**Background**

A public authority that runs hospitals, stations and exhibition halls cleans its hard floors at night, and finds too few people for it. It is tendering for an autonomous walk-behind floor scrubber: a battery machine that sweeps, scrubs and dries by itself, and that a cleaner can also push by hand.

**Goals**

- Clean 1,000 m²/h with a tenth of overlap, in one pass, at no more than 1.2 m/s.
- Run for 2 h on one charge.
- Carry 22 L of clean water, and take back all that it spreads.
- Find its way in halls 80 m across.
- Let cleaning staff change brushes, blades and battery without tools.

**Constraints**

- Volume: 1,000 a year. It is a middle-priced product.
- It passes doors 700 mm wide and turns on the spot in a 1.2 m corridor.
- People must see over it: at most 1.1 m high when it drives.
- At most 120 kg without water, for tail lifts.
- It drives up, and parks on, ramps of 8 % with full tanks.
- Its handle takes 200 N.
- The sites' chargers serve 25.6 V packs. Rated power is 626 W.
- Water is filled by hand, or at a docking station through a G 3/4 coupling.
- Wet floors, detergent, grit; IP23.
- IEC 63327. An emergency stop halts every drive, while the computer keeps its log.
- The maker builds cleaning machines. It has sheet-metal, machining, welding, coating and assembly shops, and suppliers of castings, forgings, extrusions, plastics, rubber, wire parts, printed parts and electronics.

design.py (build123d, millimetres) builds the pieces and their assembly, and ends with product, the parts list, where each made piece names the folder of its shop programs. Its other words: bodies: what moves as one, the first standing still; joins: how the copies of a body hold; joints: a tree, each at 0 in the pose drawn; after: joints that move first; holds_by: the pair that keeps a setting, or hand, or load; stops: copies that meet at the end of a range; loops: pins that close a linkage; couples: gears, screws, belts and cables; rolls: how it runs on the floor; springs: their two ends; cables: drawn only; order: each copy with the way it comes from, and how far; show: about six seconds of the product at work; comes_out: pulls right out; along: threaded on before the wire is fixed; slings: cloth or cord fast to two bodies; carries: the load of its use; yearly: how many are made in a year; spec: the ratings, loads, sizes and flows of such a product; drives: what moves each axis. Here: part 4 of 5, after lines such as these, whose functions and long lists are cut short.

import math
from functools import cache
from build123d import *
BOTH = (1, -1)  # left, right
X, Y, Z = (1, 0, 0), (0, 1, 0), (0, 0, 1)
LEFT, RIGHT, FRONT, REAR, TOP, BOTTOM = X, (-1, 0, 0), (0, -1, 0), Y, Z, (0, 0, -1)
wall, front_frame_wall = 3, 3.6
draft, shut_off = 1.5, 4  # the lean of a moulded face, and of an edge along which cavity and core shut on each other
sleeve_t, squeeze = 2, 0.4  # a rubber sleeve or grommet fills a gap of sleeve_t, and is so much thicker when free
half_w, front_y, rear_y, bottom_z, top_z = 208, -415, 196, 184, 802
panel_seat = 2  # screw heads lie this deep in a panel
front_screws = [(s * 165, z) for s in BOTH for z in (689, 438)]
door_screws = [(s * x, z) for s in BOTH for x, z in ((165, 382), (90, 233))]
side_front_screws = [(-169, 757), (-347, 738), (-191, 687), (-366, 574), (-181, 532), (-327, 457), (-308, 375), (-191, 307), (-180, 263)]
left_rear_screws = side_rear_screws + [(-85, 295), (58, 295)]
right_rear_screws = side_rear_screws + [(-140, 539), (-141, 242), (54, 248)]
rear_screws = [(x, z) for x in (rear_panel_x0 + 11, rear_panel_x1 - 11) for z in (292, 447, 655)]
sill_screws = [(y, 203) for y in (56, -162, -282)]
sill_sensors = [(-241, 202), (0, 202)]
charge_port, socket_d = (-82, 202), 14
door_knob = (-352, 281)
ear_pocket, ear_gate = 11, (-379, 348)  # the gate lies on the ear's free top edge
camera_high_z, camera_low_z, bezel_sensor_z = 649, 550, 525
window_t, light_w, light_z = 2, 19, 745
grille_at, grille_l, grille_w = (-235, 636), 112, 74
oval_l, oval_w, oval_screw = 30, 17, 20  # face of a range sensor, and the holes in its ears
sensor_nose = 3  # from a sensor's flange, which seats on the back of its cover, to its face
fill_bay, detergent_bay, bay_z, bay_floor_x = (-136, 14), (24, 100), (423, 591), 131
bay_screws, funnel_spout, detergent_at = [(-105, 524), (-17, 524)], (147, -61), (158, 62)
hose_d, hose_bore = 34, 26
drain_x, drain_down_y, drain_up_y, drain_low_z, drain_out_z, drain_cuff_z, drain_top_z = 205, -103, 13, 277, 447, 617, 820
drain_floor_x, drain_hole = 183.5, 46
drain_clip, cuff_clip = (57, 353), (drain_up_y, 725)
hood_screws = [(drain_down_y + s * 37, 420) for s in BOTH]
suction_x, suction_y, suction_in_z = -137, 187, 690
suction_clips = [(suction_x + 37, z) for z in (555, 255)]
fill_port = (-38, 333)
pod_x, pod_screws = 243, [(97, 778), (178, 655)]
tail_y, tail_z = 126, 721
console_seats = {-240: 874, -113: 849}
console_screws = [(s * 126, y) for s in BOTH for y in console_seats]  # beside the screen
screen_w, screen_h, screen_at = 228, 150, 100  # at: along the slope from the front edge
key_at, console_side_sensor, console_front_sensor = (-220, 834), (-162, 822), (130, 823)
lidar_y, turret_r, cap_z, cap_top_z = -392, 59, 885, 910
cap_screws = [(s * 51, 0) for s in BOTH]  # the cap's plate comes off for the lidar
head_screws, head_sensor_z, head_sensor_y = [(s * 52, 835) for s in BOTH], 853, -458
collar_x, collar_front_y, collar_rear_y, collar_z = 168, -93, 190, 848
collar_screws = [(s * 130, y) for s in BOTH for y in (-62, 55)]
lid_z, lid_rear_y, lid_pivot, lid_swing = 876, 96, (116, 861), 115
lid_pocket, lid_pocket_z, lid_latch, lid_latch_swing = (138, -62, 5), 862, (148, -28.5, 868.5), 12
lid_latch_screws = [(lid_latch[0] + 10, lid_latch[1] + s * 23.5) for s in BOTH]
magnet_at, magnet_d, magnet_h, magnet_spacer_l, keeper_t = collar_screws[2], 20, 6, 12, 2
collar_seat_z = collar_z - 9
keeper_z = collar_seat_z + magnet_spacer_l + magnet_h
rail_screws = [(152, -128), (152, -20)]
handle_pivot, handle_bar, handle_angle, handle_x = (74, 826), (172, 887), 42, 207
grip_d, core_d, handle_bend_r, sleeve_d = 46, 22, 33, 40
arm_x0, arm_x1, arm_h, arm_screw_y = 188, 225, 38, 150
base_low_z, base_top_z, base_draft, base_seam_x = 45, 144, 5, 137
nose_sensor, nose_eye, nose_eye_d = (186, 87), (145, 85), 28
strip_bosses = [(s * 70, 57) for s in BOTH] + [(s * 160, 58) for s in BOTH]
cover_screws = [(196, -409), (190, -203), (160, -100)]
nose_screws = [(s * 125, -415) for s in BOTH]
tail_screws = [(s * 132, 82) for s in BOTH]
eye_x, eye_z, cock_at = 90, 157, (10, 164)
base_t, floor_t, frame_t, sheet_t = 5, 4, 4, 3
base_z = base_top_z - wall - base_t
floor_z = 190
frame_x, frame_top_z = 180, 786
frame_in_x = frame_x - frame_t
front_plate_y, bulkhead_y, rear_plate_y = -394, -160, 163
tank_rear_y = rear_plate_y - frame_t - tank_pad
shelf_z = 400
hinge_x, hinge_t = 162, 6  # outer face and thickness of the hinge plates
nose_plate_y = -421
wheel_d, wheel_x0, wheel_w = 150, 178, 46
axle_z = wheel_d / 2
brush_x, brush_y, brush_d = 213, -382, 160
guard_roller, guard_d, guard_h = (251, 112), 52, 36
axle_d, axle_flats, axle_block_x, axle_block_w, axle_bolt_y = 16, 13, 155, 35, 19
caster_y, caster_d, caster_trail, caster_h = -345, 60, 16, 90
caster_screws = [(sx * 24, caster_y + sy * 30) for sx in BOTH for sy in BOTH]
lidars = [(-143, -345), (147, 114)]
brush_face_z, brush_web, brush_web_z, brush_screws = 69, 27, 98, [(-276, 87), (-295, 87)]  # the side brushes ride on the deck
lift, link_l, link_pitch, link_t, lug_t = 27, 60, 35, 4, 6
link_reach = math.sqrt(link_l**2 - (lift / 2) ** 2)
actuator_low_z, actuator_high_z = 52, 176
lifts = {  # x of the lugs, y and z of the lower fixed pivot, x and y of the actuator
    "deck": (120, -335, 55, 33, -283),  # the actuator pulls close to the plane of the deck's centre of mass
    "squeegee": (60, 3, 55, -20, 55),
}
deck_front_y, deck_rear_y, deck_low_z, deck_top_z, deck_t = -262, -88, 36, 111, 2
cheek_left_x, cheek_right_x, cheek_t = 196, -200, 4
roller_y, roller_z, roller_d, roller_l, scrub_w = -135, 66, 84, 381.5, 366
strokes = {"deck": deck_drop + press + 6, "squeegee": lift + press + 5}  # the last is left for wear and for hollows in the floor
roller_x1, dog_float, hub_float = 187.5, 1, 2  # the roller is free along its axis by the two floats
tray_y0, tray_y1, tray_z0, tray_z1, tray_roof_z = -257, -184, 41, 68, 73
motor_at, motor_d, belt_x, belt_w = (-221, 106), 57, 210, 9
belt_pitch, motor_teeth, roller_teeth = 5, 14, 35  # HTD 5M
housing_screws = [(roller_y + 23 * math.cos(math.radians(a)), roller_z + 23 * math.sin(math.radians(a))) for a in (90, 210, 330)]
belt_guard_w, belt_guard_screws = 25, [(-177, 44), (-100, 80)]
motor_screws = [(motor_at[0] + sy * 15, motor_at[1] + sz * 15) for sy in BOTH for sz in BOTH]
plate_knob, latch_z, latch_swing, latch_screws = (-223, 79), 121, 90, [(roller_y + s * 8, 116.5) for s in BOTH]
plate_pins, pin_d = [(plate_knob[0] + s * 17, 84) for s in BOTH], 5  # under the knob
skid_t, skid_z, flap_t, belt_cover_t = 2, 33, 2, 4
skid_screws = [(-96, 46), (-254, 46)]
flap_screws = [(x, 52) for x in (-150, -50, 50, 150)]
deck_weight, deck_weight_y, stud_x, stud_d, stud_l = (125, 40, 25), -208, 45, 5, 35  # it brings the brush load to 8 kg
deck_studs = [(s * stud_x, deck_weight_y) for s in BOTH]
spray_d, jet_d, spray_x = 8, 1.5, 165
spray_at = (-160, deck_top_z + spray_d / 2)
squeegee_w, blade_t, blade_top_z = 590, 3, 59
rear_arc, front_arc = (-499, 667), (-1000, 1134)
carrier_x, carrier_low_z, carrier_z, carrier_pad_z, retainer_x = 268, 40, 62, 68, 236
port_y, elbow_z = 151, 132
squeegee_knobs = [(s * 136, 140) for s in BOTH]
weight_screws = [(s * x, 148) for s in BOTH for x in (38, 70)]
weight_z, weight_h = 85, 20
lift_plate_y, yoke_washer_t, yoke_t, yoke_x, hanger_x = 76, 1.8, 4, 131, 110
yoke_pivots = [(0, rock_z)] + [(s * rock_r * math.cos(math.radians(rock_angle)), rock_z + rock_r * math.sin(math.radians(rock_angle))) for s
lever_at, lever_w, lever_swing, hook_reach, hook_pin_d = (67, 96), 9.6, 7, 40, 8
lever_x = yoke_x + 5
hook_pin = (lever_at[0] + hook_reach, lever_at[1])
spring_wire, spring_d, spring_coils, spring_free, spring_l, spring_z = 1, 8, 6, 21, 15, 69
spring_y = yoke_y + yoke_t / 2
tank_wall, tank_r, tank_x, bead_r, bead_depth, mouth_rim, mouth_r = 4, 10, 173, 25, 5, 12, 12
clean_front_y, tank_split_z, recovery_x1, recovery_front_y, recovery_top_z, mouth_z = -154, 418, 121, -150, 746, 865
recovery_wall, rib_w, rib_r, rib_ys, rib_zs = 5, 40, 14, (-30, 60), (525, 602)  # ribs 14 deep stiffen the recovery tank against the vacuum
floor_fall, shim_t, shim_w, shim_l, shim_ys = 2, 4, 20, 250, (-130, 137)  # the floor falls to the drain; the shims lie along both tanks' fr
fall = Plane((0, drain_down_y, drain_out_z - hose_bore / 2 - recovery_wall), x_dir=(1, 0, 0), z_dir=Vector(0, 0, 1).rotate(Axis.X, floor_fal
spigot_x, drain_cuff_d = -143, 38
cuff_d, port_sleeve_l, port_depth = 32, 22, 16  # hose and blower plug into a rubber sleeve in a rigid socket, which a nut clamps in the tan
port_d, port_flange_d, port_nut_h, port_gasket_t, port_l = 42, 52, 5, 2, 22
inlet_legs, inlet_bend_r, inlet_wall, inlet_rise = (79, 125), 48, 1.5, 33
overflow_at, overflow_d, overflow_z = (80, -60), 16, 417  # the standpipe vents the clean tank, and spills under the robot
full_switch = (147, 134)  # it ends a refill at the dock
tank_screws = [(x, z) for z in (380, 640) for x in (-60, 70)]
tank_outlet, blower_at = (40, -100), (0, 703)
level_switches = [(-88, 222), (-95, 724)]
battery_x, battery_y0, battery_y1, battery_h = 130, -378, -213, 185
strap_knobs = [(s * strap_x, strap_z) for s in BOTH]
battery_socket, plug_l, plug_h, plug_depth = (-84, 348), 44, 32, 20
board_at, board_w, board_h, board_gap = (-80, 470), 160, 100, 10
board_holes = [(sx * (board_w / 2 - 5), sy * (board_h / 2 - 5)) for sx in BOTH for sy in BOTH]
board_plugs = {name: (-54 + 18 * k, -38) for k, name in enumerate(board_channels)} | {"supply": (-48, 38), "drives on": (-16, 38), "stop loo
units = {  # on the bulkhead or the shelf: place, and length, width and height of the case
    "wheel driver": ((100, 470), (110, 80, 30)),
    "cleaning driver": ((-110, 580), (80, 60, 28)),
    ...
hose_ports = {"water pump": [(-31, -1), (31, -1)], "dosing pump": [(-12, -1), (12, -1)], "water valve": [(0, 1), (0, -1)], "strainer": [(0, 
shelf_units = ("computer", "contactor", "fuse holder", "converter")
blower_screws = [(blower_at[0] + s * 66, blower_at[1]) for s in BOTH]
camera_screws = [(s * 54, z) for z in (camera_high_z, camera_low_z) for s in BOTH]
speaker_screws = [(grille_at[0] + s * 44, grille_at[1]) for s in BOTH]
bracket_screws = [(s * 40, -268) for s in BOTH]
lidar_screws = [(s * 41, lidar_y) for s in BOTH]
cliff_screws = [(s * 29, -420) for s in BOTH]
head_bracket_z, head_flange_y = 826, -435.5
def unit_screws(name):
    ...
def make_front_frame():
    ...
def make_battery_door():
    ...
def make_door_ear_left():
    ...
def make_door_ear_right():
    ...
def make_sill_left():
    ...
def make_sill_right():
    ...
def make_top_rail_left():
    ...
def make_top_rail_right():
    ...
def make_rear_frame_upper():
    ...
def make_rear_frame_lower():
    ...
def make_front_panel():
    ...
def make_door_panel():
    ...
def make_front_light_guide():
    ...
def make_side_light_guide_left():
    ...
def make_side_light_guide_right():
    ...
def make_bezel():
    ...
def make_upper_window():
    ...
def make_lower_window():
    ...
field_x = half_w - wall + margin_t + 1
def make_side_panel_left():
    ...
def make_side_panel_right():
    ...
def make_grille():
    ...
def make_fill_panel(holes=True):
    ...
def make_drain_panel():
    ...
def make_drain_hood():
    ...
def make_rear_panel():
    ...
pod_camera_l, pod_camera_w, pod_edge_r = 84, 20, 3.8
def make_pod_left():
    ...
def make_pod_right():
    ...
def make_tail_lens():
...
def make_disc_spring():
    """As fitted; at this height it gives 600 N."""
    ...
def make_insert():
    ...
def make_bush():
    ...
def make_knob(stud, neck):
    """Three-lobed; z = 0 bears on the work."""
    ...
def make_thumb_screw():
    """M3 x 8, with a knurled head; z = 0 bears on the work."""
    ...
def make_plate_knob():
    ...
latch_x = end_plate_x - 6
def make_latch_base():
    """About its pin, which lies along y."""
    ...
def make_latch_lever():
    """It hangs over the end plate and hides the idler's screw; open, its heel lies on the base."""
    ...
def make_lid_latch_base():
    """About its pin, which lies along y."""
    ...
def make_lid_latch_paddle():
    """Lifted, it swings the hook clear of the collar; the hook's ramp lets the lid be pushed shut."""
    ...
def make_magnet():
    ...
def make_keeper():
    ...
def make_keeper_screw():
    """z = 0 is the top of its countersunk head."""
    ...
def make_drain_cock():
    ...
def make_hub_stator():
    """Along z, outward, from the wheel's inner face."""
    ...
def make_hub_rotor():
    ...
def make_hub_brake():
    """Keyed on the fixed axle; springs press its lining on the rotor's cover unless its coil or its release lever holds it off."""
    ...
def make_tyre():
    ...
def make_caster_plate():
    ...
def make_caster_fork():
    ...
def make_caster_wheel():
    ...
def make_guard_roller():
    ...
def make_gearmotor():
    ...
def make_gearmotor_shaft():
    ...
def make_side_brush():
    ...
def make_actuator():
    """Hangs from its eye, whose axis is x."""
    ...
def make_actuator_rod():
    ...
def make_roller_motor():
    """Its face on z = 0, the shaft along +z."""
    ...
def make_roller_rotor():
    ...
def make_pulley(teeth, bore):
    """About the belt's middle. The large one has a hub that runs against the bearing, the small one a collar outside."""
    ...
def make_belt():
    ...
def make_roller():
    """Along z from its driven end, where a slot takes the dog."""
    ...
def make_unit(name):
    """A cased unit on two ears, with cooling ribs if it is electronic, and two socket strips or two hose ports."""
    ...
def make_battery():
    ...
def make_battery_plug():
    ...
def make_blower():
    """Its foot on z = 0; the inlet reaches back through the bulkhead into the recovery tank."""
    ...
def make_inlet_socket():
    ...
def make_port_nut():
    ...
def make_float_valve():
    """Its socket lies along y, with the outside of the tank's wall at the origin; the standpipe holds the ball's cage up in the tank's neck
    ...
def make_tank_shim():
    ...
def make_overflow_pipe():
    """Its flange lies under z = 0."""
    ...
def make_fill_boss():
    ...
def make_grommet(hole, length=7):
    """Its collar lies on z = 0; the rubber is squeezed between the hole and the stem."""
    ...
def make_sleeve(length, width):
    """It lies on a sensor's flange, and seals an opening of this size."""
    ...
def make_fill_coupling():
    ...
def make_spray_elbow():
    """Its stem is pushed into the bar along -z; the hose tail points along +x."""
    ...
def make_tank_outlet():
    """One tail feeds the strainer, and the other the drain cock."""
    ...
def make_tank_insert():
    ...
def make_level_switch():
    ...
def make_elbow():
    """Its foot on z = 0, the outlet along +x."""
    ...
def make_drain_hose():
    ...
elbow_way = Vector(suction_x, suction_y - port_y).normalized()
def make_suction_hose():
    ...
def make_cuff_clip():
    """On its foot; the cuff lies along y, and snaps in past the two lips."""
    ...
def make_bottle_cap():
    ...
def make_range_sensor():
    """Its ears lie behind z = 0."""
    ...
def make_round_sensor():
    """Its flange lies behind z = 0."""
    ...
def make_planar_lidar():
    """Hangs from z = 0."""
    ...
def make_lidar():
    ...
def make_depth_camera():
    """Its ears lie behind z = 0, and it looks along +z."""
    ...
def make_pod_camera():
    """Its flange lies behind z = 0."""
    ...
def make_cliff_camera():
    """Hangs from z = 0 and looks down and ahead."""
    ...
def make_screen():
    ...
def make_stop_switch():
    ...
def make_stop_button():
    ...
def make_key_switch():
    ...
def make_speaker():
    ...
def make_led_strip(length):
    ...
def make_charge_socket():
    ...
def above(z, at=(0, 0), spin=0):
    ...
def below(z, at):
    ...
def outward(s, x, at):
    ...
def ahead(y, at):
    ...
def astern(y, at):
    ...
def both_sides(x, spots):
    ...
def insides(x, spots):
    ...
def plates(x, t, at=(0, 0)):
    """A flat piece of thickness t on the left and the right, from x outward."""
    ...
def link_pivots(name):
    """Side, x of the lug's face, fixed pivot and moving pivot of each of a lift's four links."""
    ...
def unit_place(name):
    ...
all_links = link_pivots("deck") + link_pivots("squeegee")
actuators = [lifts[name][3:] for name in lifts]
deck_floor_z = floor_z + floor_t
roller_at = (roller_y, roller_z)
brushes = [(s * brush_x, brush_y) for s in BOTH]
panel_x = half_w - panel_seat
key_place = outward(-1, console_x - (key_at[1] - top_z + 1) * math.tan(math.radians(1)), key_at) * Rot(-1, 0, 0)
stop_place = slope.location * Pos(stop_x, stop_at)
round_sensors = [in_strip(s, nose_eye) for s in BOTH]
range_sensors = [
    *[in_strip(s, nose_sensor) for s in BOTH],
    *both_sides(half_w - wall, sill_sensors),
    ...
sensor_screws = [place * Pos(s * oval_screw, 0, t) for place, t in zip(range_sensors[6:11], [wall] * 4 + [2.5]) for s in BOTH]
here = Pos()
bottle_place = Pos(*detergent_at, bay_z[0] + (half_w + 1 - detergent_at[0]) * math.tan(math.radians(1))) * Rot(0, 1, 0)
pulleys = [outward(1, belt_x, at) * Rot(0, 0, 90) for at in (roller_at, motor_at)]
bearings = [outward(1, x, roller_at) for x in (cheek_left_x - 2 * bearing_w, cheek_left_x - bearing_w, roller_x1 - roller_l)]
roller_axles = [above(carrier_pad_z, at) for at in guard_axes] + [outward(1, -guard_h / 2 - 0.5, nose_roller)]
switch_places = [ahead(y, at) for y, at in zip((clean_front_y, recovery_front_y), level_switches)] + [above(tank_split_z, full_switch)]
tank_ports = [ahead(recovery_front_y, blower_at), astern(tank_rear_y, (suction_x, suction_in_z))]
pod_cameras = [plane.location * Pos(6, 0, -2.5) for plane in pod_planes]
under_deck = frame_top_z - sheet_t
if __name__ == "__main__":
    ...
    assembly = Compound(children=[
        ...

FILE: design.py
        *[above(base_z + base_t, (s * axle_block_x, v * axle_bolt_y), 30) * make_lock_nut(8) for s in BOTH for v in BOTH],  # Axle nut
        *[place * make_hub_stator() for place in both_sides(wheel_x0, [(0, axle_z)])],  # Hub stator
        *[place * make_hub_rotor() for place in both_sides(wheel_x0, [(0, axle_z)])],  # Hub rotor
        *[place * make_hub_brake() for place in both_sides(wheel_x0, [(0, axle_z)])],  # Hub brake
        *[place * make_tyre() for place in both_sides(wheel_x0, [(0, axle_z)])],  # Tyre
        above(caster_h, (0, caster_y)) * make_caster_plate(),  # Caster plate-1
        above(caster_h, (0, caster_y)) * make_caster_fork(),  # Caster fork-1
        outward(1, 0, (caster_y + caster_trail, caster_d / 2)) * make_caster_wheel(),  # Caster wheel-1
        *[below(caster_h - 3, at) * make_button_screw(6, 12) for at in caster_screws],  # Caster screw
        *[above(caster_h + frame_t, at) * make_clinch_nut(6) for at in caster_screws],  # Caster nut
        *[place * make_roller_sleeve() for place in roller_axles],  # Roller sleeve
        *[place * Pos(0, 0, 0.5) * make_guard_roller() for place in roller_axles],  # Guard roller
        *[place * Pos(0, 0, guard_h + 1) * make_ring(6.4, 18, 1.6) for place in roller_axles],  # Roller washer
        *[place * Pos(0, 0, guard_h + 2.6) * make_cap_screw(6, 50) for place in roller_axles],  # Roller bolt
        # side brushes
        *[place * make_brush_lug() for place in plates(brush_x - brush_web - lug_t, lug_t)],  # Brush lug
        above(0, brushes[0]) * make_brush_bracket_left(),  # Brush bracket left-1
        above(0, brushes[1]) * make_brush_bracket_right(),  # Brush bracket right-1
        *[place * make_button_screw(5, 10) for place in both_sides(brush_x - brush_web + sheet_t, brush_screws)],  # Brush bracket screw
        *[above(brush_face_z, at) * make_gearmotor() for at in brushes],  # Brush motor
        *[above(brush_face_z, at) * make_gearmotor_shaft() for at in brushes],  # Brush shaft
        *[below(brush_face_z - sheet_t, (x + u, y + v)) * make_cap_screw(3, 8) for x, y in brushes for u, v in gearmotor_screws],  # Brush motor screw
        *[above(0, at) * make_side_brush() for at in brushes],  # Side brush
        *[below(brush_face_z - 26, at) * make_thumb_screw() for at in brushes],  # Side brush screw
        # lifts
        *[Plane((s * (x + 1.1 + link_t / 2) - link_t / 2, *fixed), x_dir=(0, link_reach, lift / 2), z_dir=(1, 0, 0)).location * make_link() for s, x, fixed, _ in all_links],  # Link
        *[outward(s, x + 1.1, at) * make_bush() for s, x, *ends in all_links for at in ends],  # Link bush
        *[outward(s, x, at) * make_shoulder_screw(6, 9.5) for s, x, *ends in all_links for at in ends],  # Link pivot
        *[above(actuator_high_z, at, spin) * make_actuator() for at, spin in zip(actuators, (180, 0))],  # Actuator
        *[Pos(x, y, actuator_low_z) * make_actuator_rod() for x, y in actuators],  # Actuator rod
        *[outward(-1, -x - 6, (y, z)) * make_shoulder_screw(12, 9.5) for x, y in actuators for z in (actuator_high_z, actuator_low_z)],  # Actuator pivot
        *[place * make_link_lug() for x, y, z, *_ in lifts.values() for place in plates(x, lug_t, (y + link_reach, z + lift / 2))],  # Link lug
        *[Pos(x + 6, y, actuator_low_z) * make_lower_actuator_lug() for x, y in actuators],  # Lower actuator lug
        # brush deck
        here * make_drive_cheek(),  # Drive cheek-1
        here * make_service_cheek(),  # Service cheek-1
        here * make_roller_hood(),  # Roller hood-1
        here * make_tray_hood(),  # Tray hood-1
        *[above(tray_roof_z - deck_t, at) * make_clinch_stud() for at in deck_studs],  # Deck stud
        above(tray_roof_z + deck_weight[2] / 2, (0, deck_weight_y)) * make_deck_weight(),  # Deck weight-1
        *[above(tray_roof_z + deck_weight[2], at) * make_lock_nut(stud_d) for at in deck_studs],  # Deck weight nut
        Pos(0, *spray_at) * make_spray_bar(),  # Spray bar-1
        outward(1, spray_x - 8, spray_at) * make_rod(6.6, 10),  # Spray bar plug-1
        outward(-1, spray_x, spray_at) * Rot(0, 0, 180) * make_spray_elbow(),  # Spray elbow-1
        astern(deck_rear_y, (0, flap_screws[0][1])) * make_flap(),  # Flap-1
        astern(deck_rear_y + flap_t, (0, flap_screws[0][1])) * make_flap_strip(),  # Flap strip-1
        *[astern(deck_rear_y + flap_t + deck_t, at) * make_button_screw(4, 10) for at in flap_screws],  # Flap screw
        *[ahead(deck_rear_y - deck_t, at) * make_hexagon(7, 3.2, 4) for at in flap_screws],  # Flap nut
        outward(-1, -cheek_left_x, roller_at) * make_bearing_housing(),  # Bearing housing-1
        outward(1, cheek_left_x - 2 * bearing_w - seal_w - 0.5, roller_at) * make_lip_seal(housing_seal_d),  # Spindle seal-1
        *[outward(1, cheek_left_x + cheek_t, at) * make_button_screw(4, 10) for at in housing_screws],  # Housing screw
        *[place * make_bearing_outer() for place in bearings],  # Outer ring
        *[place * make_bearing_inner() for place in bearings],  # Inner ring
        outward(-1, -spindle_x, roller_at) * make_spindle(),  # Spindle-1
        Pos(spindle_x - dog_pin_at, roller_y - 15, roller_z) * Rot(-90, 0, 0) * make_rod(5, 30),  # Dog pin-1
        pulleys[0] * make_pulley(roller_teeth, bearing_bore),  # Roller pulley-1
        pulleys[1] * make_pulley(motor_teeth, 8),  # Motor pulley-1
        *[place * Pos(r - flat_depth + 5, 0, belt_w / 2 + 5) * Rot(0, 90, 0) * make_set_screw(4, 5) for place, r in zip(pulleys, (bearing_bore / 2, 4))],  # Pulley screw
        here * make_belt(),  # Belt-1
        here * make_belt_guard(),  # Belt guard-1
        *[outward(1, belt_guard_x, at) * make_hexagon(7, belt_guard_w, 4, 6) for at in belt_guard_screws],  # Belt cover spacer
        here * make_belt_cover(),  # Belt cover-1
        *[outward(1, belt_guard_x + belt_guard_w + belt_cover_t, at) * make_button_screw(4, 10) for at in belt_guard_screws],  # Belt cover screw
        outward(1, cheek_left_x, motor_at) * make_roller_motor(),  # Roller motor-1
        outward(1, cheek_left_x, motor_at) * make_roller_rotor(),  # Roller rotor-1
        *[outward(1, cheek_left_x + cheek_t, at) * make_button_screw(4, 10) for at in motor_screws],  # Motor screw
        outward(-1, -roller_x1, roller_at) * make_roller(),  # Roller-1
        outward(1, roller_x1 - roller_l - hub_float - 4, roller_at) * make_idler_hub(),  # Idler hub-1
        outward(1, roller_x1 - roller_l - seal_w - 1, roller_at) * make_lip_seal(bearing_d),  # Idler seal-1
        outward(1, end_plate_x + cheek_t, roller_at) * make_idler_pin(),  # Idler pin-1
        outward(-1, -end_plate_x, roller_at) * make_button_screw(6, 16),  # Idler screw-1
        here * make_debris_tray(),  # Debris tray-1
        here * make_end_plate(),  # End plate-1
        outward(-1, -end_plate_x, plate_knob) * make_plate_knob(),  # Plate knob-1
        outward(1, cheek_right_x, plate_knob) * make_clinch_nut(6),  # Plate nut-1
        *[outward(1, end_plate_x, at) * make_dowel(pin_d, 2 * cheek_t) for at in plate_pins],  # Plate pin
        Pos(latch_x, roller_y, latch_z) * make_latch_base(),  # Latch base-1
        Pos(latch_x, roller_y, latch_z) * make_latch_lever(),  # Latch lever-1
        *[outward(1, cheek_right_x, at) * make_button_screw(4, 8) for at in latch_screws],  # Latch screw
        outward(-1, -end_plate_x, skid_screws[0]) * make_skid(),  # Skid-1
        outward(1, end_plate_x - skid_t, skid_screws[1]) * make_skid(),  # Skid-2
        *[outward(-1, skid_t - end_plate_x, at) * make_button_screw(4, 6) for at in skid_screws],  # Skid screw
        # squeegee
        here * make_lift_plate(),  # Lift plate-1
        *[astern(lift_plate_y + lug_t, at) * make_ring(8.2, 18, yoke_washer_t) for at in yoke_pivots],  # Yoke washer
        here * make_squeegee_yoke(),  # Squeegee yoke-1
        *[astern(lift_plate_y + lug_t, at) * make_shoulder_screw(6, 9.5) for at in yoke_pivots],  # Yoke pivot
        here * make_squeegee_hanger(),  # Squeegee hanger-1
        *[place * make_dowel(hook_pin_d, 35) for place in both_sides(hanger_x - yoke_t, [hook_pin])],  # Hook pin
        *[above(spring_z, (s * lever_x, spring_y)) * make_lever_spring() for s in BOTH],  # Lever spring
        Pos(lever_x, *lever_at) * make_lever(),  # Lever left-1
        Pos(-lever_x, *lever_at) * make_lever(),  # Lever right-1
        *[place * make_shoulder_screw(10, 9.5) for place in both_sides(yoke_x, [lever_at])],  # Lever pivot
        here * make_squeegee_carrier(),  # Squeegee carrier-1
        here * make_blade_retainer(),  # Blade retainer-1
        *[above(z, at) * make_insert() for z, spots in ((carrier_pad_z, weight_screws + guard_axes), (blade_top_z, squeegee_knobs)) for at in spots],  # Squeegee insert
        Pos(0, rear_arc[0], lift) * make_rear_blade(),  # Rear blade-1
        Pos(0, front_arc[0], lift) * make_front_blade(),  # Front blade-1
        *[above(carrier_z, at) * make_knob(12, 12) for at in squeegee_knobs],  # Squeegee knob
        *[above(carrier_pad_z + yoke_t, at) * make_ring(6.4, 12, weight_z - carrier_pad_z - yoke_t) for at in weight_screws],  # Weight spacer
        *[Pos(s * weight_x0, weight_screws[0][1], weight_z + weight_h / 2) * Rot(0, 90 - 90 * s, 0) * make_weight() for s in BOTH],  # Weight
        *[above(weight_z + weight_h, at) * make_cap_screw(6, 45) for at in weight_screws],  # Weight screw
        above(90, (0, port_y), math.degrees(math.atan2(elbow_way.Y, elbow_way.X))) * make_elbow(),  # Elbow-1
        here * make_suction_hose(),  # Suction hose-1
        *[astern(rear_y, at) * make_suction_clip() for at in suction_clips],  # Suction clip
        *[astern(rear_y + clip_t, at) * make_tapping_screw(13) for at in suction_clips],  # Suction clip screw
        # tanks and plumbing
        here * make_clean_tank(),  # Clean tank-1
        fall.location * make_recovery_tank(),  # Recovery tank-1
        *[fall.location * Pos(-15, y - drain_down_y) * make_tank_shim() for y in shim_ys],  # Tank shim
        *[astern(tank_rear_y, at) * make_tank_insert() for at in tank_screws],  # Tank insert

        *[astern(rear_plate_y, at) * make_button_screw(6, 16) for at in tank_screws],  # Tank screw
        *[place * make_grommet(16) for place in (below(deck_floor_z, tank_outlet), *switch_places)],  # Tank grommet
        below(deck_floor_z, tank_outlet) * make_tank_outlet(),  # Tank outlet-1
        above(deck_floor_z, overflow_at) * make_overflow_pipe(),  # Overflow pipe-1
        above(tank_split_z, funnel_spout) * make_grommet(hose_bore),  # Fill grommet-1
        astern(tank_rear_y, fill_port) * make_fill_boss(),  # Fill boss-1
        astern(tank_rear_y, fill_port) * make_fill_coupling(),  # Fill coupling-1
        astern(neck_wall_y, cock_at) * make_drain_cock(),  # Drain cock-1
        ahead(neck_wall_y - frame_t, cock_at) * make_hexagon(20, 4, 16),  # Cock nut-1
        *[place * make_level_switch() for place in switch_places],  # Level switch
        *[place * Pos(0, 0, -recovery_wall - port_gasket_t) * make_ring(port_d, port_flange_d, port_gasket_t + squeeze) for place in tank_ports],  # Port gasket
        *[place * make_port_nut() for place in tank_ports],  # Port nut
        *[place * Pos(0, 0, port_nut_h) * make_grommet(cuff_d + 2 * sleeve_t, port_sleeve_l) for place in tank_ports],  # Port sleeve
        tank_ports[1] * make_inlet_socket(),  # Inlet socket-1
        Pos(suction_x, tank_rear_y - port_l, suction_in_z) * Rot(0, -inlet_rise, 0) * Rot(180, 0, 0) * make_inlet_pipe(),  # Inlet pipe-1
        ahead(bulkhead_y, blower_at) * make_blower(),  # Blower-1
        *[astern(bulkhead_y + sheet_t, at) * make_clinch_nut(5) for at in blower_screws],  # Blower nut
        *[ahead(bulkhead_y - 3, at) * make_cap_screw(5, 8) for at in blower_screws],  # Blower screw
        Pos(blower_at[0], recovery_front_y, blower_at[1]) * make_float_valve(),  # Float valve-1
        unit_place("water pump") * make_unit("water pump"),  # Water pump-1
        unit_place("dosing pump") * make_unit("dosing pump"),  # Dosing pump-1
        unit_place("water valve") * make_unit("water valve"),  # Water valve-1
        unit_place("strainer") * make_unit("strainer"),  # Strainer-1
        here * make_fill_funnel(),  # Fill funnel-1
        *[outward(1, bay_floor_x + 2.5, at) * make_tapping_screw(9.5) for at in bay_screws],  # Funnel screw
        bottle_place * make_detergent_tank(),  # Detergent tank-1
        bottle_place * Pos(0, 0, bottle_top) * make_bottle_cap(),  # Detergent cap-1
        here * make_drain_hose(),  # Drain hose-1
        outward(-1, tank_x - 17, (drain_down_y, drain_out_z)) * make_ring(drain_cuff_d - squeeze, drain_cuff_d + 1.6, 12),  # Drain clamp-1
        outward(-1, drain_floor_x, cuff_clip) * make_cuff_clip(),  # Cuff clip-1
        outward(-1, drain_floor_x + 1.5, cuff_clip) * make_button_screw(4, 10),  # Cuff clip screw-1
        outward(-1, field_x, drain_clip) * make_drain_clip(),  # Drain clip-1
        outward(-1, field_x + clip_t, drain_clip) * make_tapping_screw(13),  # Drain clip screw-1
        outward(-1, field_x, (drain_down_y, drain_out_z)) * make_drain_hood(),  # Drain hood-1
        *[outward(-1, field_x + 2.5, at) * make_tapping_screw(13) for at in hood_screws],  # Hood screw
        # electrics
        above(deck_floor_z) * make_battery(),  # Battery-1
        here * make_battery_strap(),  # Battery strap-1
        *[ahead(battery_y0, at) * make_knob(12, 6) for at in strap_knobs],  # Strap knob
        ahead(battery_y0, battery_socket) * make_battery_plug(),  # Battery plug-1
        ahead(bulkhead_y - board_gap, board_at) * make_power_board(),  # Power board-1
        *[ahead(bulkhead_y, board_at) * Pos(*at) * make_hexagon(5.5, board_gap, 3, 6) for at in board_holes],  # Board spacer
        *[ahead(bulkhead_y - board_gap - 1.6, board_at) * Pos(*at) * make_cap_screw(3, 6) for at in board_holes],  # Board screw
        unit_place("wheel driver") * make_unit("wheel driver"),  # Wheel driver-1
        unit_place("cleaning driver") * make_unit("cleaning driver"),  # Cleaning driver-1
        unit_place("safety controller") * make_unit("safety controller"),  # Safety controller-1
        unit_place("computer") * make_unit("computer"),  # Computer-1
        unit_place("contactor") * make_unit("contactor"),  # Contactor-1
        unit_place("fuse holder") * make_unit("fuse holder"),  # Fuse holder-1
        unit_place("converter") * make_unit("converter"),  # Converter-1
        *[ahead(bulkhead_y - 3, at) * make_cap_screw(3, 6) for name in units if name not in shelf_units for at in unit_screws(name)],  # Bulkhead screw
        *[above(shelf_z + sheet_t + 3, at) * make_cap_screw(3, 6) for name in shelf_units for at in unit_screws(name)],  # Shelf screw
        *[above(floor_z, at) * make_planar_lidar() for at in lidars],  # Planar lidar
        *[below(floor_z - 9, at) * make_cap_screw(3, 12) for at in lidar_2d_screws()],  # Planar lidar screw
        here * make_head_bracket(),  # Head bracket-1
        *[above(frame_top_z + sheet_t, at) * make_cap_screw(5, 8) for at in bracket_screws],  # Head bracket screw
        *[astern(head_flange_y + sheet_t, at) * make_clinch_nut(4) for at in head_screws],  # Head nut
        above(head_bracket_z, (0, head_lead_y)) * make_grommet(22),  # Head grommet-1
        *[above(z, at) * make_grommet(22) for z, at in ((base_z + base_t, nose_lead), (base_z + base_t, (-nose_lead[0], nose_lead[1])), (shelf_z + sheet_t, riser_at))],  # Lead grommet
        *[place * make_grommet(16) for place in (*both_sides(frame_x, [pod_lead]), ahead(front_plate_y, light_lead), outward(-1, frame_x, charge_lead))],  # Cable grommet
        above(shelf_z + sheet_t, exhaust_at) * make_grommet(30),  # Exhaust grommet-1
        above(head_bracket_z, (0, lidar_y)) * make_lidar(),  # Lidar-1
        *[above(head_bracket_z + 3, at) * make_cap_screw(3, 6) for at in lidar_screws],  # Lidar screw
        above(head_bracket_z - sheet_t, (0, cliff_screws[0][1])) * make_cliff_camera(),  # Cliff camera-1
        *[below(head_bracket_z - sheet_t - 3, at) * make_cap_screw(3, 6) for at in cliff_screws],  # Cliff camera screw
        *[ahead(front_plate_y + sheet_t, (0, z)) * make_depth_camera() for z in (camera_high_z, camera_low_z)],  # Depth camera
        *[astern(front_plate_y + sheet_t + 3, at) * make_cap_screw(3, 6) for at in camera_screws],  # Camera screw
        *[place * make_sleeve(pod_camera_l, pod_camera_w) for place in pod_cameras],  # Pod camera sleeve
        *[place * make_pod_camera() for place in pod_cameras],  # Pod camera
        *[place * make_sleeve(oval_l, oval_w) for place in range_sensors],  # Range sensor sleeve
        *[place * make_range_sensor() for place in range_sensors],  # Range sensor
        *[place * make_sleeve(nose_eye_d, nose_eye_d) for place in round_sensors],  # Round sensor sleeve
        *[place * make_round_sensor() for place in round_sensors],  # Round sensor
        *[place * make_tiny_screw() for place in sensor_screws],  # Sensor screw
        outward(-1, 200.5, charge_port) * make_ring(socket_d, 17.6, 3),  # Socket nut-1
        outward(-1, 206, charge_port) * make_charge_socket(),  # Charge socket-1
        slope.location * Pos(0, screen_at) * make_screen(),  # Screen-1
        stop_place * make_stop_switch(),  # Stop switch-1
        stop_place * make_stop_button(),  # Stop button-1
        key_place * make_key_switch(),  # Key switch-1
        *[place * Pos(0, 0, -wall - 5) * make_hexagon(27, 5, 22) for place in (stop_place, key_place)],  # Switch nut
        *[place * make_speaker() for place in both_sides(frame_x, [grille_at])],  # Speaker
        *[place * make_button_screw(4, 6) for place in both_sides(frame_x + 2, speaker_screws)],  # Speaker screw
        *[place * make_led_strip(280) for place in (ahead(front_plate_y, (0, light_z - 9)), above(frame_top_z, (0, tail_y + 4)))],  # Long light strip
        *[place * make_led_strip(120) for place in both_sides(frame_x, [(-270, light_z - 13)])],  # Short light strip
        # base covers
        here * make_sensor_strip(),  # Sensor strip-1
        *[astern(nose_plate_y + sheet_t, at) * make_tapping_screw(13) for at in strip_bosses],  # Strip screw
        here * make_nose_cover(),  # Nose cover-1
        here * make_tail_cover(),  # Tail cover-1
        here * make_base_cover_left(),  # Base cover left-1
        here * make_base_cover_right(),  # Base cover right-1
        *[above(base_top_z, at) * make_button_screw(4, 8) for at in nose_screws + tail_screws + [(s * x, y) for s in BOTH for x, y in cover_screws]],  # Cover screw
        # surround and panels
        here * make_front_frame(),  # Front frame-1
        here * make_front_panel(),  # Front panel-1
        here * make_front_light_guide(),  # Front light guide-1
        here * make_bezel(),  # Bezel-1
        ahead(front_y + 6, (0, camera_high_z)) * make_upper_window(),  # Upper window-1
        ahead(front_y - 5, (0, camera_low_z)) * make_lower_window(),  # Lower window-1
        *[ahead(front_y + panel_seat, at) * make_button_screw(4, 25) for at in front_screws],  # Front screw
        *[astern(front_plate_y + sheet_t, at) * make_clinch_nut(4) for at in front_screws],  # Front nut
        here * make_battery_door(),  # Battery door-1
        here * make_door_ear_left(),  # Door ear left-1
        here * make_door_ear_right(),  # Door ear right-1
        here * make_door_panel(),  # Door panel-1
        *[ahead(front_y + panel_seat, at) * make_tapping_screw(13) for at in door_screws],  # Door screw
        *[place * make_knob(25, ear_pocket + 0.5) for place in both_sides(half_w - ear_pocket, [door_knob])],  # Door knob
        *[place * make_clinch_nut(6) for place in insides(frame_in_x, [door_knob])],  # Door nut
        here * make_sill_left(),  # Sill left-1
        here * make_sill_right(),  # Sill right-1
        *[place * make_button_screw(4, 16) for place in both_sides(frame_x + 12, sill_screws)],  # Sill screw
        here * make_top_rail_left(),  # Top rail left-1
        here * make_top_rail_right(),  # Top rail right-1
        *[above(top_z, (s * x, y)) * make_button_screw(4, 20) for s in BOTH for x, y in rail_screws],  # Rail screw
        *[below(under_deck, (s * x, y)) * make_clinch_nut(4) for s in BOTH for x, y in rail_screws],  # Rail nut
        here * make_rear_frame_upper(),  # Rear frame upper-1
        here * make_rear_frame_lower(),  # Rear frame lower-1
        here * make_rear_panel(),  # Rear panel-1
        *[astern(rear_y - panel_seat, at) * make_button_screw(4, 35) for at in rear_screws],  # Rear screw
        here * make_tail_lens(),  # Tail lens-1
        here * make_side_panel_left(),  # Side panel left-1
        here * make_side_panel_right(),  # Side panel right-1
        here * make_side_light_guide_left(),  # Side light guide left-1
        here * make_side_light_guide_right(),  # Side light guide right-1
        *[place * make_grille() for place in both_sides(half_w - wall, [grille_at])],  # Grille
        here * make_fill_panel(),  # Fill panel-1
        here * make_drain_panel(),  # Drain panel-1
        *[outward(s, panel_x, at) * make_button_screw(4, 30) for s, rear in zip(BOTH, (left_rear_screws, right_rear_screws)) for at in side_front_screws + rear],  # Side screw
        here * make_pod_left(),  # Pod left-1
        here * make_pod_right(),  # Pod right-1
        *[place * make_button_screw(4, 16) for place in both_sides(frame_x + 12, pod_screws)],  # Pod screw
        # top
        *[above(frame_top_z, (x, y)) * make_hexagon(7, console_seats[y] - wall - frame_top_z, 4, 8) for x, y in console_screws[::2]],  # Long console spacer
        *[above(frame_top_z, (x, y)) * make_hexagon(7, console_seats[y] - wall - frame_top_z, 4, 8) for x, y in console_screws[1::2]],  # Short console spacer
        here * make_console(),  # Console-1
        *[above(console_seats[y], (x, y)) * make_button_screw(4, 10) for x, y in console_screws],  # Console screw
        here * make_head(),  # Head-1
        *[ahead(head_flange_y - 2.5, at) * make_button_screw(4, 8) for at in head_screws],  # Head screw
        above(cap_z, (0, lidar_y)) * make_lidar_cap(),  # Lidar cap-1
        above(cap_top_z - 2, (0, lidar_y)) * make_cap_plate(),  # Cap plate-1
        *[above(cap_top_z, (x, lidar_y)) * make_tiny_screw() for x, _ in cap_screws],  # Cap plate screw
        *[above(frame_top_z, at) * make_hexagon(7, 50, 4, 8) for at in collar_screws],  # Collar spacer
        *[below(under_deck, at) * make_hexagon(7, 3.2, 4) for at in console_screws + collar_screws],  # Spacer nut
        here * make_collar(),  # Collar-1
        *[above(collar_seat_z, at) * make_button_screw(4, 10) for at in collar_screws if at != magnet_at],  # Collar screw
        above(collar_seat_z, magnet_at) * make_hexagon(7, magnet_spacer_l, 4, 8),  # Magnet spacer-1
        above(keeper_z - magnet_h, magnet_at) * make_magnet(),  # Lid magnet-1
        ahead(collar_front_y, (0, top_z - 1)) * Rot(-draft, 0, 0) * Pos(0, seal_z - top_z) * make_console_seal(),  # Console seal-1
        here * make_lid(),  # Lid-1
        above(lid_z - wall - gasket_t) * make_lid_gasket(),  # Lid gasket-1
        above(keeper_z, magnet_at) * make_keeper(),  # Keeper-1
        below(keeper_z, magnet_at) * make_keeper_screw(),  # Keeper screw-1
        Pos(lid_latch) * make_lid_latch_base(),  # Lid latch base-1
        Pos(lid_latch) * make_lid_latch_paddle(),  # Lid latch paddle-1
        *[above(lid_pocket_z + 2, at) * make_tiny_screw() for at in lid_latch_screws],  # Lid latch screw
        *[place * make_shoulder_screw(6, 9.5) for place in both_sides(hinge_x, [lid_pivot])],  # Lid pivot
        # handle
        *[place * make_handle_post() for place in both_sides(hinge_x, [handle_pivot])],  # Handle post
        *[place * Pos(0, -stop_r) * make_rod(stop_pin_d, 32) for place in both_sides(hinge_x, [handle_pivot])],  # Stop pin
        Pos(arm_x0, *handle_pivot) * make_handle_arm_left(),  # Handle arm left-1
        Pos(-arm_x0, *handle_pivot) * make_handle_arm_right(),  # Handle arm right-1
        *[place * make_ring(12.2, 26, 1) for place in both_sides(thrust_x, [handle_pivot])],  # Thrust washer
        *[place * make_disc_spring() for place in both_sides(thrust_x + 1, [handle_pivot])],  # Disc spring
        *[place * Pos(s * core_screw[0], core_screw[1]) * make_set_screw(5, 6) for s, place in zip(BOTH, both_sides(handle_x + core_d / 2 + 6, [handle_pivot]))],  # Core screw
        *[place * make_ring(8.4, 24, 2) for place in both_sides(hinge_x + post_end, [handle_pivot])],  # Handle washer
        *[place * make_button_screw(8, 16) for place in both_sides(hinge_x + post_end + 2, [handle_pivot])],  # Handle screw
        *[place * make_arm_cap() for place in plates(arm_x1, arm_cap_t, handle_pivot)],  # Arm cap
        *[place * make_button_screw(6, 16) for place in both_sides(arm_x1 + arm_cap_t, [(arm_screw_y, handle_pivot[1])])],  # Arm cap screw
        *[handle_plane.location * Pos(s * handle_x, -grip_leg - 0.2) * make_handle_sleeve() for s in BOTH],  # Handle sleeve
        handle_plane.location * make_handle_core(),  # Handle core-1
        handle_plane.location * make_grip_upper(),  # Grip upper-1
        handle_plane.location * Rot(0, 180, 0) * make_grip_lower(),  # Grip lower-1
        *[handle_plane.location * Pos(*at, core_d / 2 + 3.2) * make_tapping_screw(32) for at in grip_screws],  # Grip screw
    ])


# ---------------------------------------------------------------- product
NAVY, GREY, BLACK, BLUE, RED = "#343a46 plastic", "#3d3d3e plastic", "#18181a plastic", "#2e9fcb plastic", "#d23a42 plastic"
DARK_STEEL, BRIGHT = "#2a2c30 paint", "stainless steel"
STEEL, STAINLESS, ALLOY = "mild steel S235", "stainless steel 304", "aluminium 6061-T6"
HARD_STAINLESS = "stainless steel 420"  # hardened clinch fasteners, sold for stainless sheet


def made(material, finish, *names):
    return {name: {"folder": name.lower().replace(" ", "_"), "material": material, "finish": finish} for name in names}


def standard(size, *names, finish="blackened steel", **more):
    return {name: {"bought": size, "finish": finish, **more} for name in names}


def bought(what, finish, grams, material="ABS", **more):
    return {"bought": what, "finish": finish, "material": material, "grams": grams, **more}


def thread(male, d, z0, z1, at=(0, 0), pitch=None):
    return {"male": male, "d": d, "pitch": pitch or {3: 0.5, 4: 0.7, 5: 0.8, 6: 1, 8: 1.25}[d], "from": [*at, z0], "to": [*at, z1]}


def spacer(d, length, stud):
    return bought(f"hexagon spacer M{d} x {length}, male and female", "zinc steel", d * length // 12, "steel", threads=[thread(True, d, 0, -stud), thread(False, d, length, length - min(length - 2, 10))])


def copies(name, *numbers):
    """copies("Link", 4) gives the first four, and copies("Link", 5, 8) the fifth to the eighth."""
    first, last = numbers if numbers[1:] else (1, *numbers)
    return [f"{name}-{k}" for k in range(first, last + 1)]


def single(*names):
    return [name if name[-1].isdigit() or name[0] == "@" else f"{name}-1" for name in names]


def joined(how, base, *others):
    return [[*single(other, base), how] for other in others]


def put(what, way=None, travel=40, **more):
    step = {"put": single(what) if isinstance(what, str) else single(*what), **more}
    return step | {"from": list(way), "travel": travel} if way else step


def each_side(name, count, travel=40, start=0):
    """So many copies from the left, and as many from the right."""
    return [put(copies(name, start + 1, start + count), LEFT, travel), put(copies(name, start + count + 1, start + 2 * count), RIGHT, travel)]


def from_inside(name, count, travel=10):
    """So many copies into the left wall, and as many into the right."""
    return [put(copies(name, count), RIGHT, travel), put(copies(name, count + 1, 2 * count), LEFT, travel)]


def sleeved(name, first, last, way, travel=20):
    """Each sensor gets its sleeve, and goes in from the back of its cover up to its flange."""
    return [step for k in range(first, last + 1) for step in group(f"{name.lower()} {k}", [put(f"{name}-{k}"), put(f"{name} sleeve-{k}", way, 10)], [-v for v in way], travel)]


def seated(cover, name, first, last, screwed=False):
    """The flange of a sensor that has no screws is bonded to the cover."""
    numbers = range(first, last + 1)
    bonds = [] if screwed else joined("glue", cover, *copies(name, first, last))
    return bonds + [[f"{name} sleeve-{k}", f"{name}-{k}", "press"] for k in numbers]


def group(name, steps, way=None, travel=40, **more):
    return [{"group": name, "steps": steps}, put("@" + name, way, travel, **more)]


def hinge(name, on, at, axis, span=None, moves=None, **more):
    return {"name": name, "type": "hinge", "on": on, "moves": moves or name, "at": list(at), "axis": list(axis), **({"range": span} if span else {}), **more}


def lift_joints(name):
    pivots, (x, y) = link_pivots(name), lifts[name][3:]
    link_swing = round(sum(math.degrees(math.asin(z / link_l)) for z in (lift / 2, strokes[name] - lift / 2)), 2)
    joints = [hinge(f"{name} link {k + 1}", "frame", (s * (face + 3), *fixed), X, [-link_swing, 0]) for k, (s, face, fixed, _) in enumerate(pivots)]
    return joints + [
        hinge(f"{name} pivot", f"{name} link 1", (pivots[0][1] + 3, *pivots[0][3]), X, [0, link_swing], name),
        hinge(f"{name} actuator", "frame", (x, y, actuator_high_z), X, [-1.2, 1]),
        {"name": f"{name} lift", "type": "slide", "on": f"{name} actuator", "moves": f"{name} rod", "at": [x, y, actuator_low_z + 45], "axis": BOTTOM, "range": [0, strokes[name]]},
    ]


def lift_loops(name):
    loops = [{"between": [f"{name} link {k + 1}", name], "at": [s * (face + 3), *moving], "axis": X} for k, (s, face, _, moving) in enumerate(link_pivots(name)) if k]
    return loops + [{"between": [f"{name} rod", name], "at": [*lifts[name][3:], actuator_low_z], "axis": X}]


def lift_steps(n):
    steps = []
    for k in range(4 * n + 1, 4 * n + 5):
        way = LEFT if (k - 1) % 4 < 2 else RIGHT
        steps += group(f"link {k}", [put(f"Link-{k}"), put(copies("Link bush", 2 * k - 1, 2 * k), [-v for v in way], 10)], way, 15)
    return steps + each_side("Link pivot", 4, 25, 8 * n) + [put(f"Actuator pivot-{2 * n + 2}", path=[[-22, 0, 0], [0, 0, -80]])]


# ---------------------------------------------------------------- harness and hoses
def lead(d, *corners, finish="black rubber"):
    """A cable round the corners given, bent at four diameters; a corner on a moving body begins with that body's name."""
    corners = [(c[0], Vector(*c[1:])) if isinstance(tuple(c)[0], str) else ("frame", Vector(c)) for c in corners]
    legs = [b - a for (_, a), (_, b) in zip(corners, corners[1:])]
    through = [(*corners[0], legs[0])]
    for k, (body, at) in enumerate(corners[1:-1]):
        come, go = legs[k], legs[k + 1]
        run = min(4 * d * math.tan(math.radians(come.get_angle(go)) / 2) + 2, come.length * (0.48 if k else 0.95), go.length * (0.48 if legs[k + 2:] else 0.95))
        through += [(body, at - come.normalized() * run, come), (body, at + go.normalized() * run, go)]
    through.append((*corners[-1], legs[-1]))
    return {"d": d, "finish": finish, "through": [[body, [round(v, 1) for v in at], [round(v, 3) for v in way.normalized()]] for body, at, way in through]}


def plug(name, along, edge=1, clear=0):
    """A place on a unit's socket strip, and the corner above it."""
    _, width, height = units[name][1]
    return [(unit_place(name) * Pos(along, edge * (width / 2 + 5), z)).position for z in (20, height + 28 + clear)]


def header(name, clear=0):
    """A plug of the power board, and the corner in front of it."""
    u, v = board_plugs[name]
    return [(board_at[0] + u, bulkhead_y - y, board_at[1] + v) for y in (board_gap + 1.6, 62 + clear)]


def port(name, outlet):
    x, s = hose_ports[name][outlet]
    return (unit_place(name) * Pos(x, s * (units[name][1][1] / 2 + 8), 28)).position


def tail(place, length=16 - sensor_nose):
    """Where a sensor's lead leaves it."""
    return (place * Pos(0, 0, -length)).position


def down(lane, row=0, z=168):
    """Through the slots of shelf and floor into the neck."""
    x, y = harness_slot[0] + 8 + 7 * lane, harness_slot[2] + 8 + 9 * row
    return [(x, y, shelf_z + 14), (x, y, z)]


def to_nose(s, k):
    x, y = s * (nose_lead[0] - 5 + 5 * k), nose_lead[1]
    return [(x, -212, 168), (x, y, 168), (x, y, 124), (s * (146 + 4 * k), y - 16, 124)]


def to_sill(s, k):
    """Down the riser, out through the side frame and along the sill."""
    x = s * (riser_at[0] - 5 + 5 * k)
    return [(x, riser_at[1], 545), (x, riser_at[1], 300 - 8 * k), (s * 164, -250, 262 - 8 * k), (s * 193, -250, 236 - 5 * k)]


def to_tail(s, k):
    """Under the top deck, over the bulkhead and the recovery tank."""
    return [(s * (138 + 6 * k), y, z) for y, z in ((-280, 600), (-280, 768), (90, 768))]


def to_head(k):
    return [(-5 + 5 * k, head_lead_y, z) for z in (640, 814)]


def from_battery(x, up, z):
    """From the plug round the battery's right side, where the lead has slack for unplugging, and up through the shelf."""
    y, level_z = battery_y0 - plug_depth / 2 - 1, battery_socket[1] + up
    return [(battery_socket[0] - plug_l / 2, y, level_z), (x, y, level_z), (x, -214, level_z), (x, -214, z)]


def to_socket(k):
    """Down the battery's slot, and out through the side frame's grommet."""
    y, z = charge_lead[0] + 4.4 * k - 2.2, charge_lead[1]
    return [(-165, -300, 528 + 5 * k), (-165, y - 2, 528 + 5 * k), (-165, y - 2, 305), (-153, y, 275), (-153, y, z), (-193, y, z), (-193, -120, z - 4 * k), (-185, -98, 208 - 4 * k), (-192, charge_port[0], charge_port[1] + 2 - 4 * k)]


RED_WIRE, BLACK_WIRE, HOSE = "#c0281e rubber", "black rubber", "#d8dcd8 rubber"
POLES = (RED_WIRE, BLACK_WIRE)
power_leads = [
    *[lead(8, *from_battery(-146 - 9 * k, 10 - 10 * k, 520), *plug("fuse holder", -10 - 9 * k, 1, 58)[::-1], finish=pole) for k, pole in enumerate(POLES)],
    *[lead(8, *plug("fuse holder", along, -1, 40), *plug("contactor", along, -1, 18)[::-1], finish=RED_WIRE) for along in (-4, 5)],
    *[lead(5, *plug("fuse holder", 14 + 6 * k, -1, 50), *plug("wheel driver", -41 + 6 * k, 1, 17)[::-1], finish=pole) for k, pole in enumerate(POLES)],
    *[lead(5, *plug("fuse holder", 6 * k, 1, 46), *plug("cleaning driver", -28 + 6 * k, -1)[::-1], finish=pole) for k, pole in enumerate(POLES)],
    lead(5, *plug("contactor", 14, 1, 20), *header("drives on", 22)[::-1]),
    lead(3, *header("contactor", 14), (-80, -240, 490), *plug("contactor", 15, -1, 3)[::-1]),
    lead(5, *plug("fuse holder", 12, 1, 54), *header("supply", 40)[::-1]),
    lead(5, *plug("fuse holder", -12, -1, 16), *plug("converter", -10, -1, 20)[::-1]),
    lead(4, *plug("converter", 10, -1, 10), *plug("computer", 55, -1)[::-1]),
    lead(4, *plug("fuse holder", 20, 1, 40), (100, -290, 500), *plug("safety controller", 44, -1)[::-1]),
    *[lead(4, *plug("fuse holder", -22 + 4.4 * k, -1, 56), *to_socket(k), finish=pole) for k, pole in enumerate(POLES)],
    lead(3, *from_battery(-139, -10, 500), (-118, -290, 580), (-118, -290, 740), (-118, -220, 775), (-118, *key_at), (key_place * Pos(0, 0, -34)).position),
    lead(4, *header("stop loop", 10), (-128, -232, 660), (-126, -200, 775), (-126, -180, 806), (-138, -162, 816), (stop_place * Pos(0, 0, -38)).position),
    lead(3, *plug("safety controller", -40, 1, 16), (-120, -226, 650), (-120, -200, 775), (-120, -180, 806), (-132, -162, 816), (stop_place * Pos(6, 0, -38)).position),
]

motor_leads = [
    *[lead(7, *plug("wheel driver", along, -1, 22), (40, -240, 470), *down(lane, z=164), (s * 96, -150, 164), (s * 96, -56, 164), (s * 96, -56, axle_z), (s * 96, 0, axle_z), (s * 149.5, 0, axle_z)) for s, along, lane in ((1, -10, 10), (-1, -30, 9))],
    lead(8, *plug("cleaning driver", 28, -1, 20), (-6, -238, 450), *down(8), (-6, -221, 108), ("deck", 75, *motor_at), ("deck", cheek_left_x - 95, *motor_at)),
    lead(7, *plug("cleaning driver", 20), (-60, -305, 660), (0, -305, blower_at[1]), (0, bulkhead_y - 122, blower_at[1])),
    lead(4, *plug("cleaning driver", 16, -1, 26), (-20, -244, 450), *down(6), (-18, -250, 152), ("deck actuator", lifts["deck"][3] - 16, -250, 152)),
    lead(4, *plug("cleaning driver", 6, -1, 32), (-27, -248, 455), *down(5), (-20, -60, 152), ("squeegee actuator", -20, lifts["squeegee"][4] - 50, 152)),
    *[lead(4, *header(f"{name} brush"), *down(lane), *to_nose(s, 2)[:3], ("deck", s * brush_x, -310, 120), ("deck", s * brush_x, brush_y + 17, 120)) for s, name, lane in ((1, "left", 1), (-1, "right", 0))],
    lead(3, *header("dosing pump"), (-98, -208, 396), (-104, -190, 385), (-110, -190, 367)),
    lead(3, *header("water pump"), *down(2, 2, 386), (80, -182, 386), (80, -182, 372)),
    lead(3, *header("water valve", 14), *down(3, 2, 305), (100, -174, 305), (118, -174, 305), (118, -174, 290)),
]
signal_leads = [
    lead(3, *plug("safety controller", -30, -1), *plug("wheel driver", -20)[::-1]),
    lead(3, *plug("safety controller", -44), *plug("cleaning driver", 30)[::-1]),
    lead(3, *plug("safety controller", -44, -1), *header("link")[::-1]),
    lead(5, *plug("safety controller", -16, -1, 30), *plug("computer", 58)[::-1]),
    lead(3, *plug("safety controller", -36, -1, 8), *down(7, 2, 222), (-50, -190, 222), (level_switches[0][0], -190, 222), (level_switches[0][0], -168, 222)),
    lead(3, *plug("safety controller", -36, 1, 4), (-70, -215, 630), (level_switches[1][0], -205, level_switches[1][1]), (level_switches[1][0], -164, level_switches[1][1])),
    lead(3, *plug("safety controller", 30, 1, 4), (136, -205, 680), (136, -140, 680), (136, full_switch[1], 680), (*full_switch, 620), (*full_switch, tank_split_z + 14)),
    lead(3, *plug("computer", -60), (-160, -206, 545), (-160, -206, 260), (-165, -240, 230), (-165, -325, 230), (*lidars[0], 215), (*lidars[0], floor_z)),
    lead(3, *plug("computer", 2), (2, -220, 460), *down(9, 2), (80, 30, 168), (112, 60, 184), (117, 70, 188), (134, 98, 188)),
    lead(5, *plug("computer", 0, -1), *to_head(1), (0, head_lead_y, 845), (0, lidar_y + 32, 845)),
    lead(3, *plug("computer", -8, -1), *to_head(0), (-5, lidar_y, 812), (0, -408, 812)),
    lead(3, *plug("safety controller", -28, 1, 40), (40, -300, 630), *to_head(2), (5, head_lead_y, 840), (42, -365, 850), (40, -418, 853), (0, -433, head_sensor_z), (0, head_sensor_y + 16, head_sensor_z)),
    *[lead(4, *plug("computer", along, -1), (along, -355, z - 30), (0, -355, z), (0, front_plate_y + 15, z)) for along, z in ((-20, camera_high_z), (20, camera_low_z))],
    lead(3, *plug("safety controller", -23, -1, 40), (0, -350, 523), (0, -385, 523), (0, front_y + 6.5, bezel_sensor_z)),
    lead(6, *plug("computer", -20), (-20, -305, 600), (-20, -305, 770), (0, -192, 770), (slope.location * Pos(0, screen_at - 2, -6)).position),
    *[lead(3, *plug("computer", s * 30), *to_tail(s, 0), (s * 150, *pod_lead), (s * 192, *pod_lead), (s * 200, 158, 738), (s * 217, 141.5, 731.5)) for s in BOTH],
    *[lead(3, *plug("computer", s * 45), (s * 150, -268, 694), (s * 192, -268, 694), (s * 192, -255, 675), (s * 192, -245, 661)) for s in BOTH],
    *[lead(2.5, *plug("safety controller", s * 6 - 10 + 3 * k, 1, 50), (s * 70, -296, 650), (s * (45 + 4 * k), -296, 770), (s * (45 + 4 * k), -215, 770), (s * (45 + 4 * k), -215, 810), *end)
      for s in BOTH for k, end in enumerate(([(s * 100, -254, console_front_sensor[1]), (s * console_front_sensor[0], -254, console_front_sensor[1]), tail(range_sensors[8 + (s < 0)])],
                                             [(s * 110, -190, 812), (s * 130, -186, 812), (s * 146, -178, 818), tail(range_sensors[6 + (s < 0)])]))],
    *[lead(2.5, *plug("safety controller", 22 + 8 * s + 4 * k, -1, 6), *to_sill(s, k), *[(s * 188, y - 25, 226)] * k, (s * 187, y, 216), (s * (half_w - 15), y, z + 3)) for s in BOTH for k, (y, z) in enumerate(sill_sensors)],
    *[lead(2.5, *plug("safety controller", 4 + 4 * s + 3 * k, -1, 14), (10, -232, 460), *down(3 + 2 * k + s / 2, 1), *to_nose(s, k), (s * (146 + 4 * k), -390, 110), *end)
      for s in BOTH for k, end in enumerate(([(s * nose_eye[0], -408, nose_eye[1]), tail(round_sensors[s < 0], 12)],
                                             [(s * 165, -411, nose_sensor[1]), (s * nose_sensor[0], -411, nose_sensor[1]), tail(range_sensors[s < 0])]))],
    lead(2.5, *header("lights", 24), (100, -350, 690), (120, -370, 715), (120, -404, 715), (120, -404, 736), (120, front_plate_y - 1.5, light_z - 9)),
    lead(2.5, *header("lights", 20), *to_tail(-1, 1), (-30, 112, 768), (0, 116, 772), (0, 121, 792), (10, tail_y + 4, frame_top_z + 3)),
    *[lead(2.5, *header("lights", 26 + 2 * s), (s * 150, -285, 690), (s * 188, -285, 698), (s * 188, -285, 720), (s * (frame_x + 1), -285, light_z - 16)) for s in BOTH],
]
hoses = [
    lead(8, (*tank_outlet, deck_floor_z - 22), (*tank_outlet, 146), (70, -188, 150), port("strainer", 0), finish=HOSE),
    lead(8, port("strainer", 1), port("water pump", 0), finish=HOSE),
    lead(8, port("water pump", 1), port("water valve", 0), finish=HOSE),
    lead(8, port("water valve", 1), (132, -188, 228), (100, -188, 208), (100, -188, 160), (60, -150, 128), ("deck", -60, -122, 119), ("deck", -spray_x - 7, -118, 119), ("deck", -spray_x - 7, spray_at[0] + 16, spray_at[1]), finish=HOSE),
    lead(6, (tank_outlet[0], tank_outlet[1] + 12, 177), (tank_outlet[0], -40, 172), (cock_at[0], 20, cock_at[1]), (cock_at[0], neck_wall_y - 24, cock_at[1]), finish=HOSE),
    lead(4, (detergent_at[0] + 2.5, detergent_at[1], 570), (*detergent_at, 610), (*detergent_at, 700), (146, -140, 712), (146, -200, 712), (168, -204, 640), (166, -204, 450), (165, -204, 380), (165, -208, 308), (-100, -207, 300), (-137, -188, 285), port("dosing pump", 0), finish=HOSE),
    lead(4, port("dosing pump", 1), (-113, -188, 270), (42, -188, 270), finish=HOSE),
    lead(24, (75, bulkhead_y - 24, blower_at[1] - 36), (exhaust_at[0] - 20, -205, blower_at[1] - 36), (*exhaust_at, 560), (*exhaust_at, 450), (*exhaust_at, floor_z - 2)),
]


hub_motor = "hub motor 6 inch, brushless 24 V 200 W, with solid tyre, Hall sensors, encoder and spring-applied brake 5 N m with hand release"
actuator = "linear actuator 24 V 400 N 40 mm, self-locking lead screw, pulling rod that floats upward by 15 mm, end switches, Hall feedback"
gearmotor = "geared DC motor 37 mm 24 V 15 W 30:1, sealed D shaft 6"
roller_motor = "brushless motor 57 mm 24 V 200 W 3000 rpm with Hall sensors"
caster = "swivel caster 60 mm 80 kg, sealed races"
latch = "over-centre flap latch 28 x 76"
slam_latch = "lift-to-open slam latch 54 x 25 with return spring"
stop_switch = "emergency stop 22 mm, 2 break contacts 24 V 6 A"
port_thread = thread(True, port_d, port_nut_h, -recovery_wall, pitch=1.5)
chassis = ("Base plate", "Neck rail", "Neck wall", "Floor", "Side frame left", "Side frame right", "Bulkhead", "Rear plate", "Shelf", "Nose plate", "Nose roller lug", "Caster bracket", "Link bracket", "Upper actuator lug", "Battery guide")

product = {
    "name": "Autonomous scrubber-dryer with 3D lidar",
    "yearly": 1000,
    "pieces": {
        **made(STEEL, DARK_STEEL, *chassis, "Front plate", "Top deck", "Head bracket", "Brush bracket left", "Brush bracket right", "Battery strap", "Axle cap"),
        **made(STEEL, "#343a46 paint", "Hinge plate", "Handle post"),
        **made(STEEL, "#55565a paint", "Weight", "Deck weight"),
        **made(STAINLESS, BRIGHT, "Link", "Link lug", "Lower actuator lug", "Brush lug", "Inlet pipe", "Drive cheek", "Service cheek", "Roller hood", "Tray hood", "Spray bar", "Flap strip", "End plate", "Belt guard", "Spindle", "Idler pin", "Roller sleeve"),
        **made(STAINLESS, DARK_STEEL, "Squeegee yoke", "Squeegee hanger", "Drain clip", "Suction clip", "Handle core"),
        **made(ALLOY, "aluminium", "Axle block", "Bearing housing"),
        **made(ALLOY, "#343a46 paint", "Handle arm left", "Handle arm right", "Arm cap", "Handle sleeve"),
        **made("PC-ABS", NAVY, "Front frame", "Battery door", "Door ear left", "Door ear right", "Sill left", "Sill right", "Top rail left", "Top rail right", "Rear frame upper", "Rear frame lower", "Rear panel"),
        **made("PC-ABS", NAVY, "Pod left", "Pod right", "Console", "Head", "Collar", "Lid", "Grille", "Drain hood", "Base cover left", "Base cover right", "Nose cover", "Tail cover", "Sensor strip"),
        **made("PC-ABS", GREY, "Front panel", "Door panel", "Side panel left", "Side panel right", "Fill panel", "Drain panel"),
        **made("PC-ABS", "#555a64 plastic", "Bezel"),
        **made("PC", BLUE, "Front light guide", "Side light guide left", "Side light guide right", "Tail lens", "Lidar cap"),
        **made("acrylic", "#26282c plastic", "Upper window", "Lower window"),
        **made("acrylic", "#b4b8bd plastic", "Cap plate"),
        **made("PA6-GF30", NAVY, "Squeegee carrier", "Blade retainer"),
        **made("PA6-GF30", BLACK, "Grip upper", "Grip lower"),
        **{f"Lever {name}": {"folder": "lever", "material": "PA6-GF30", "finish": "#e2742a plastic"} for name in ("left", "right")},
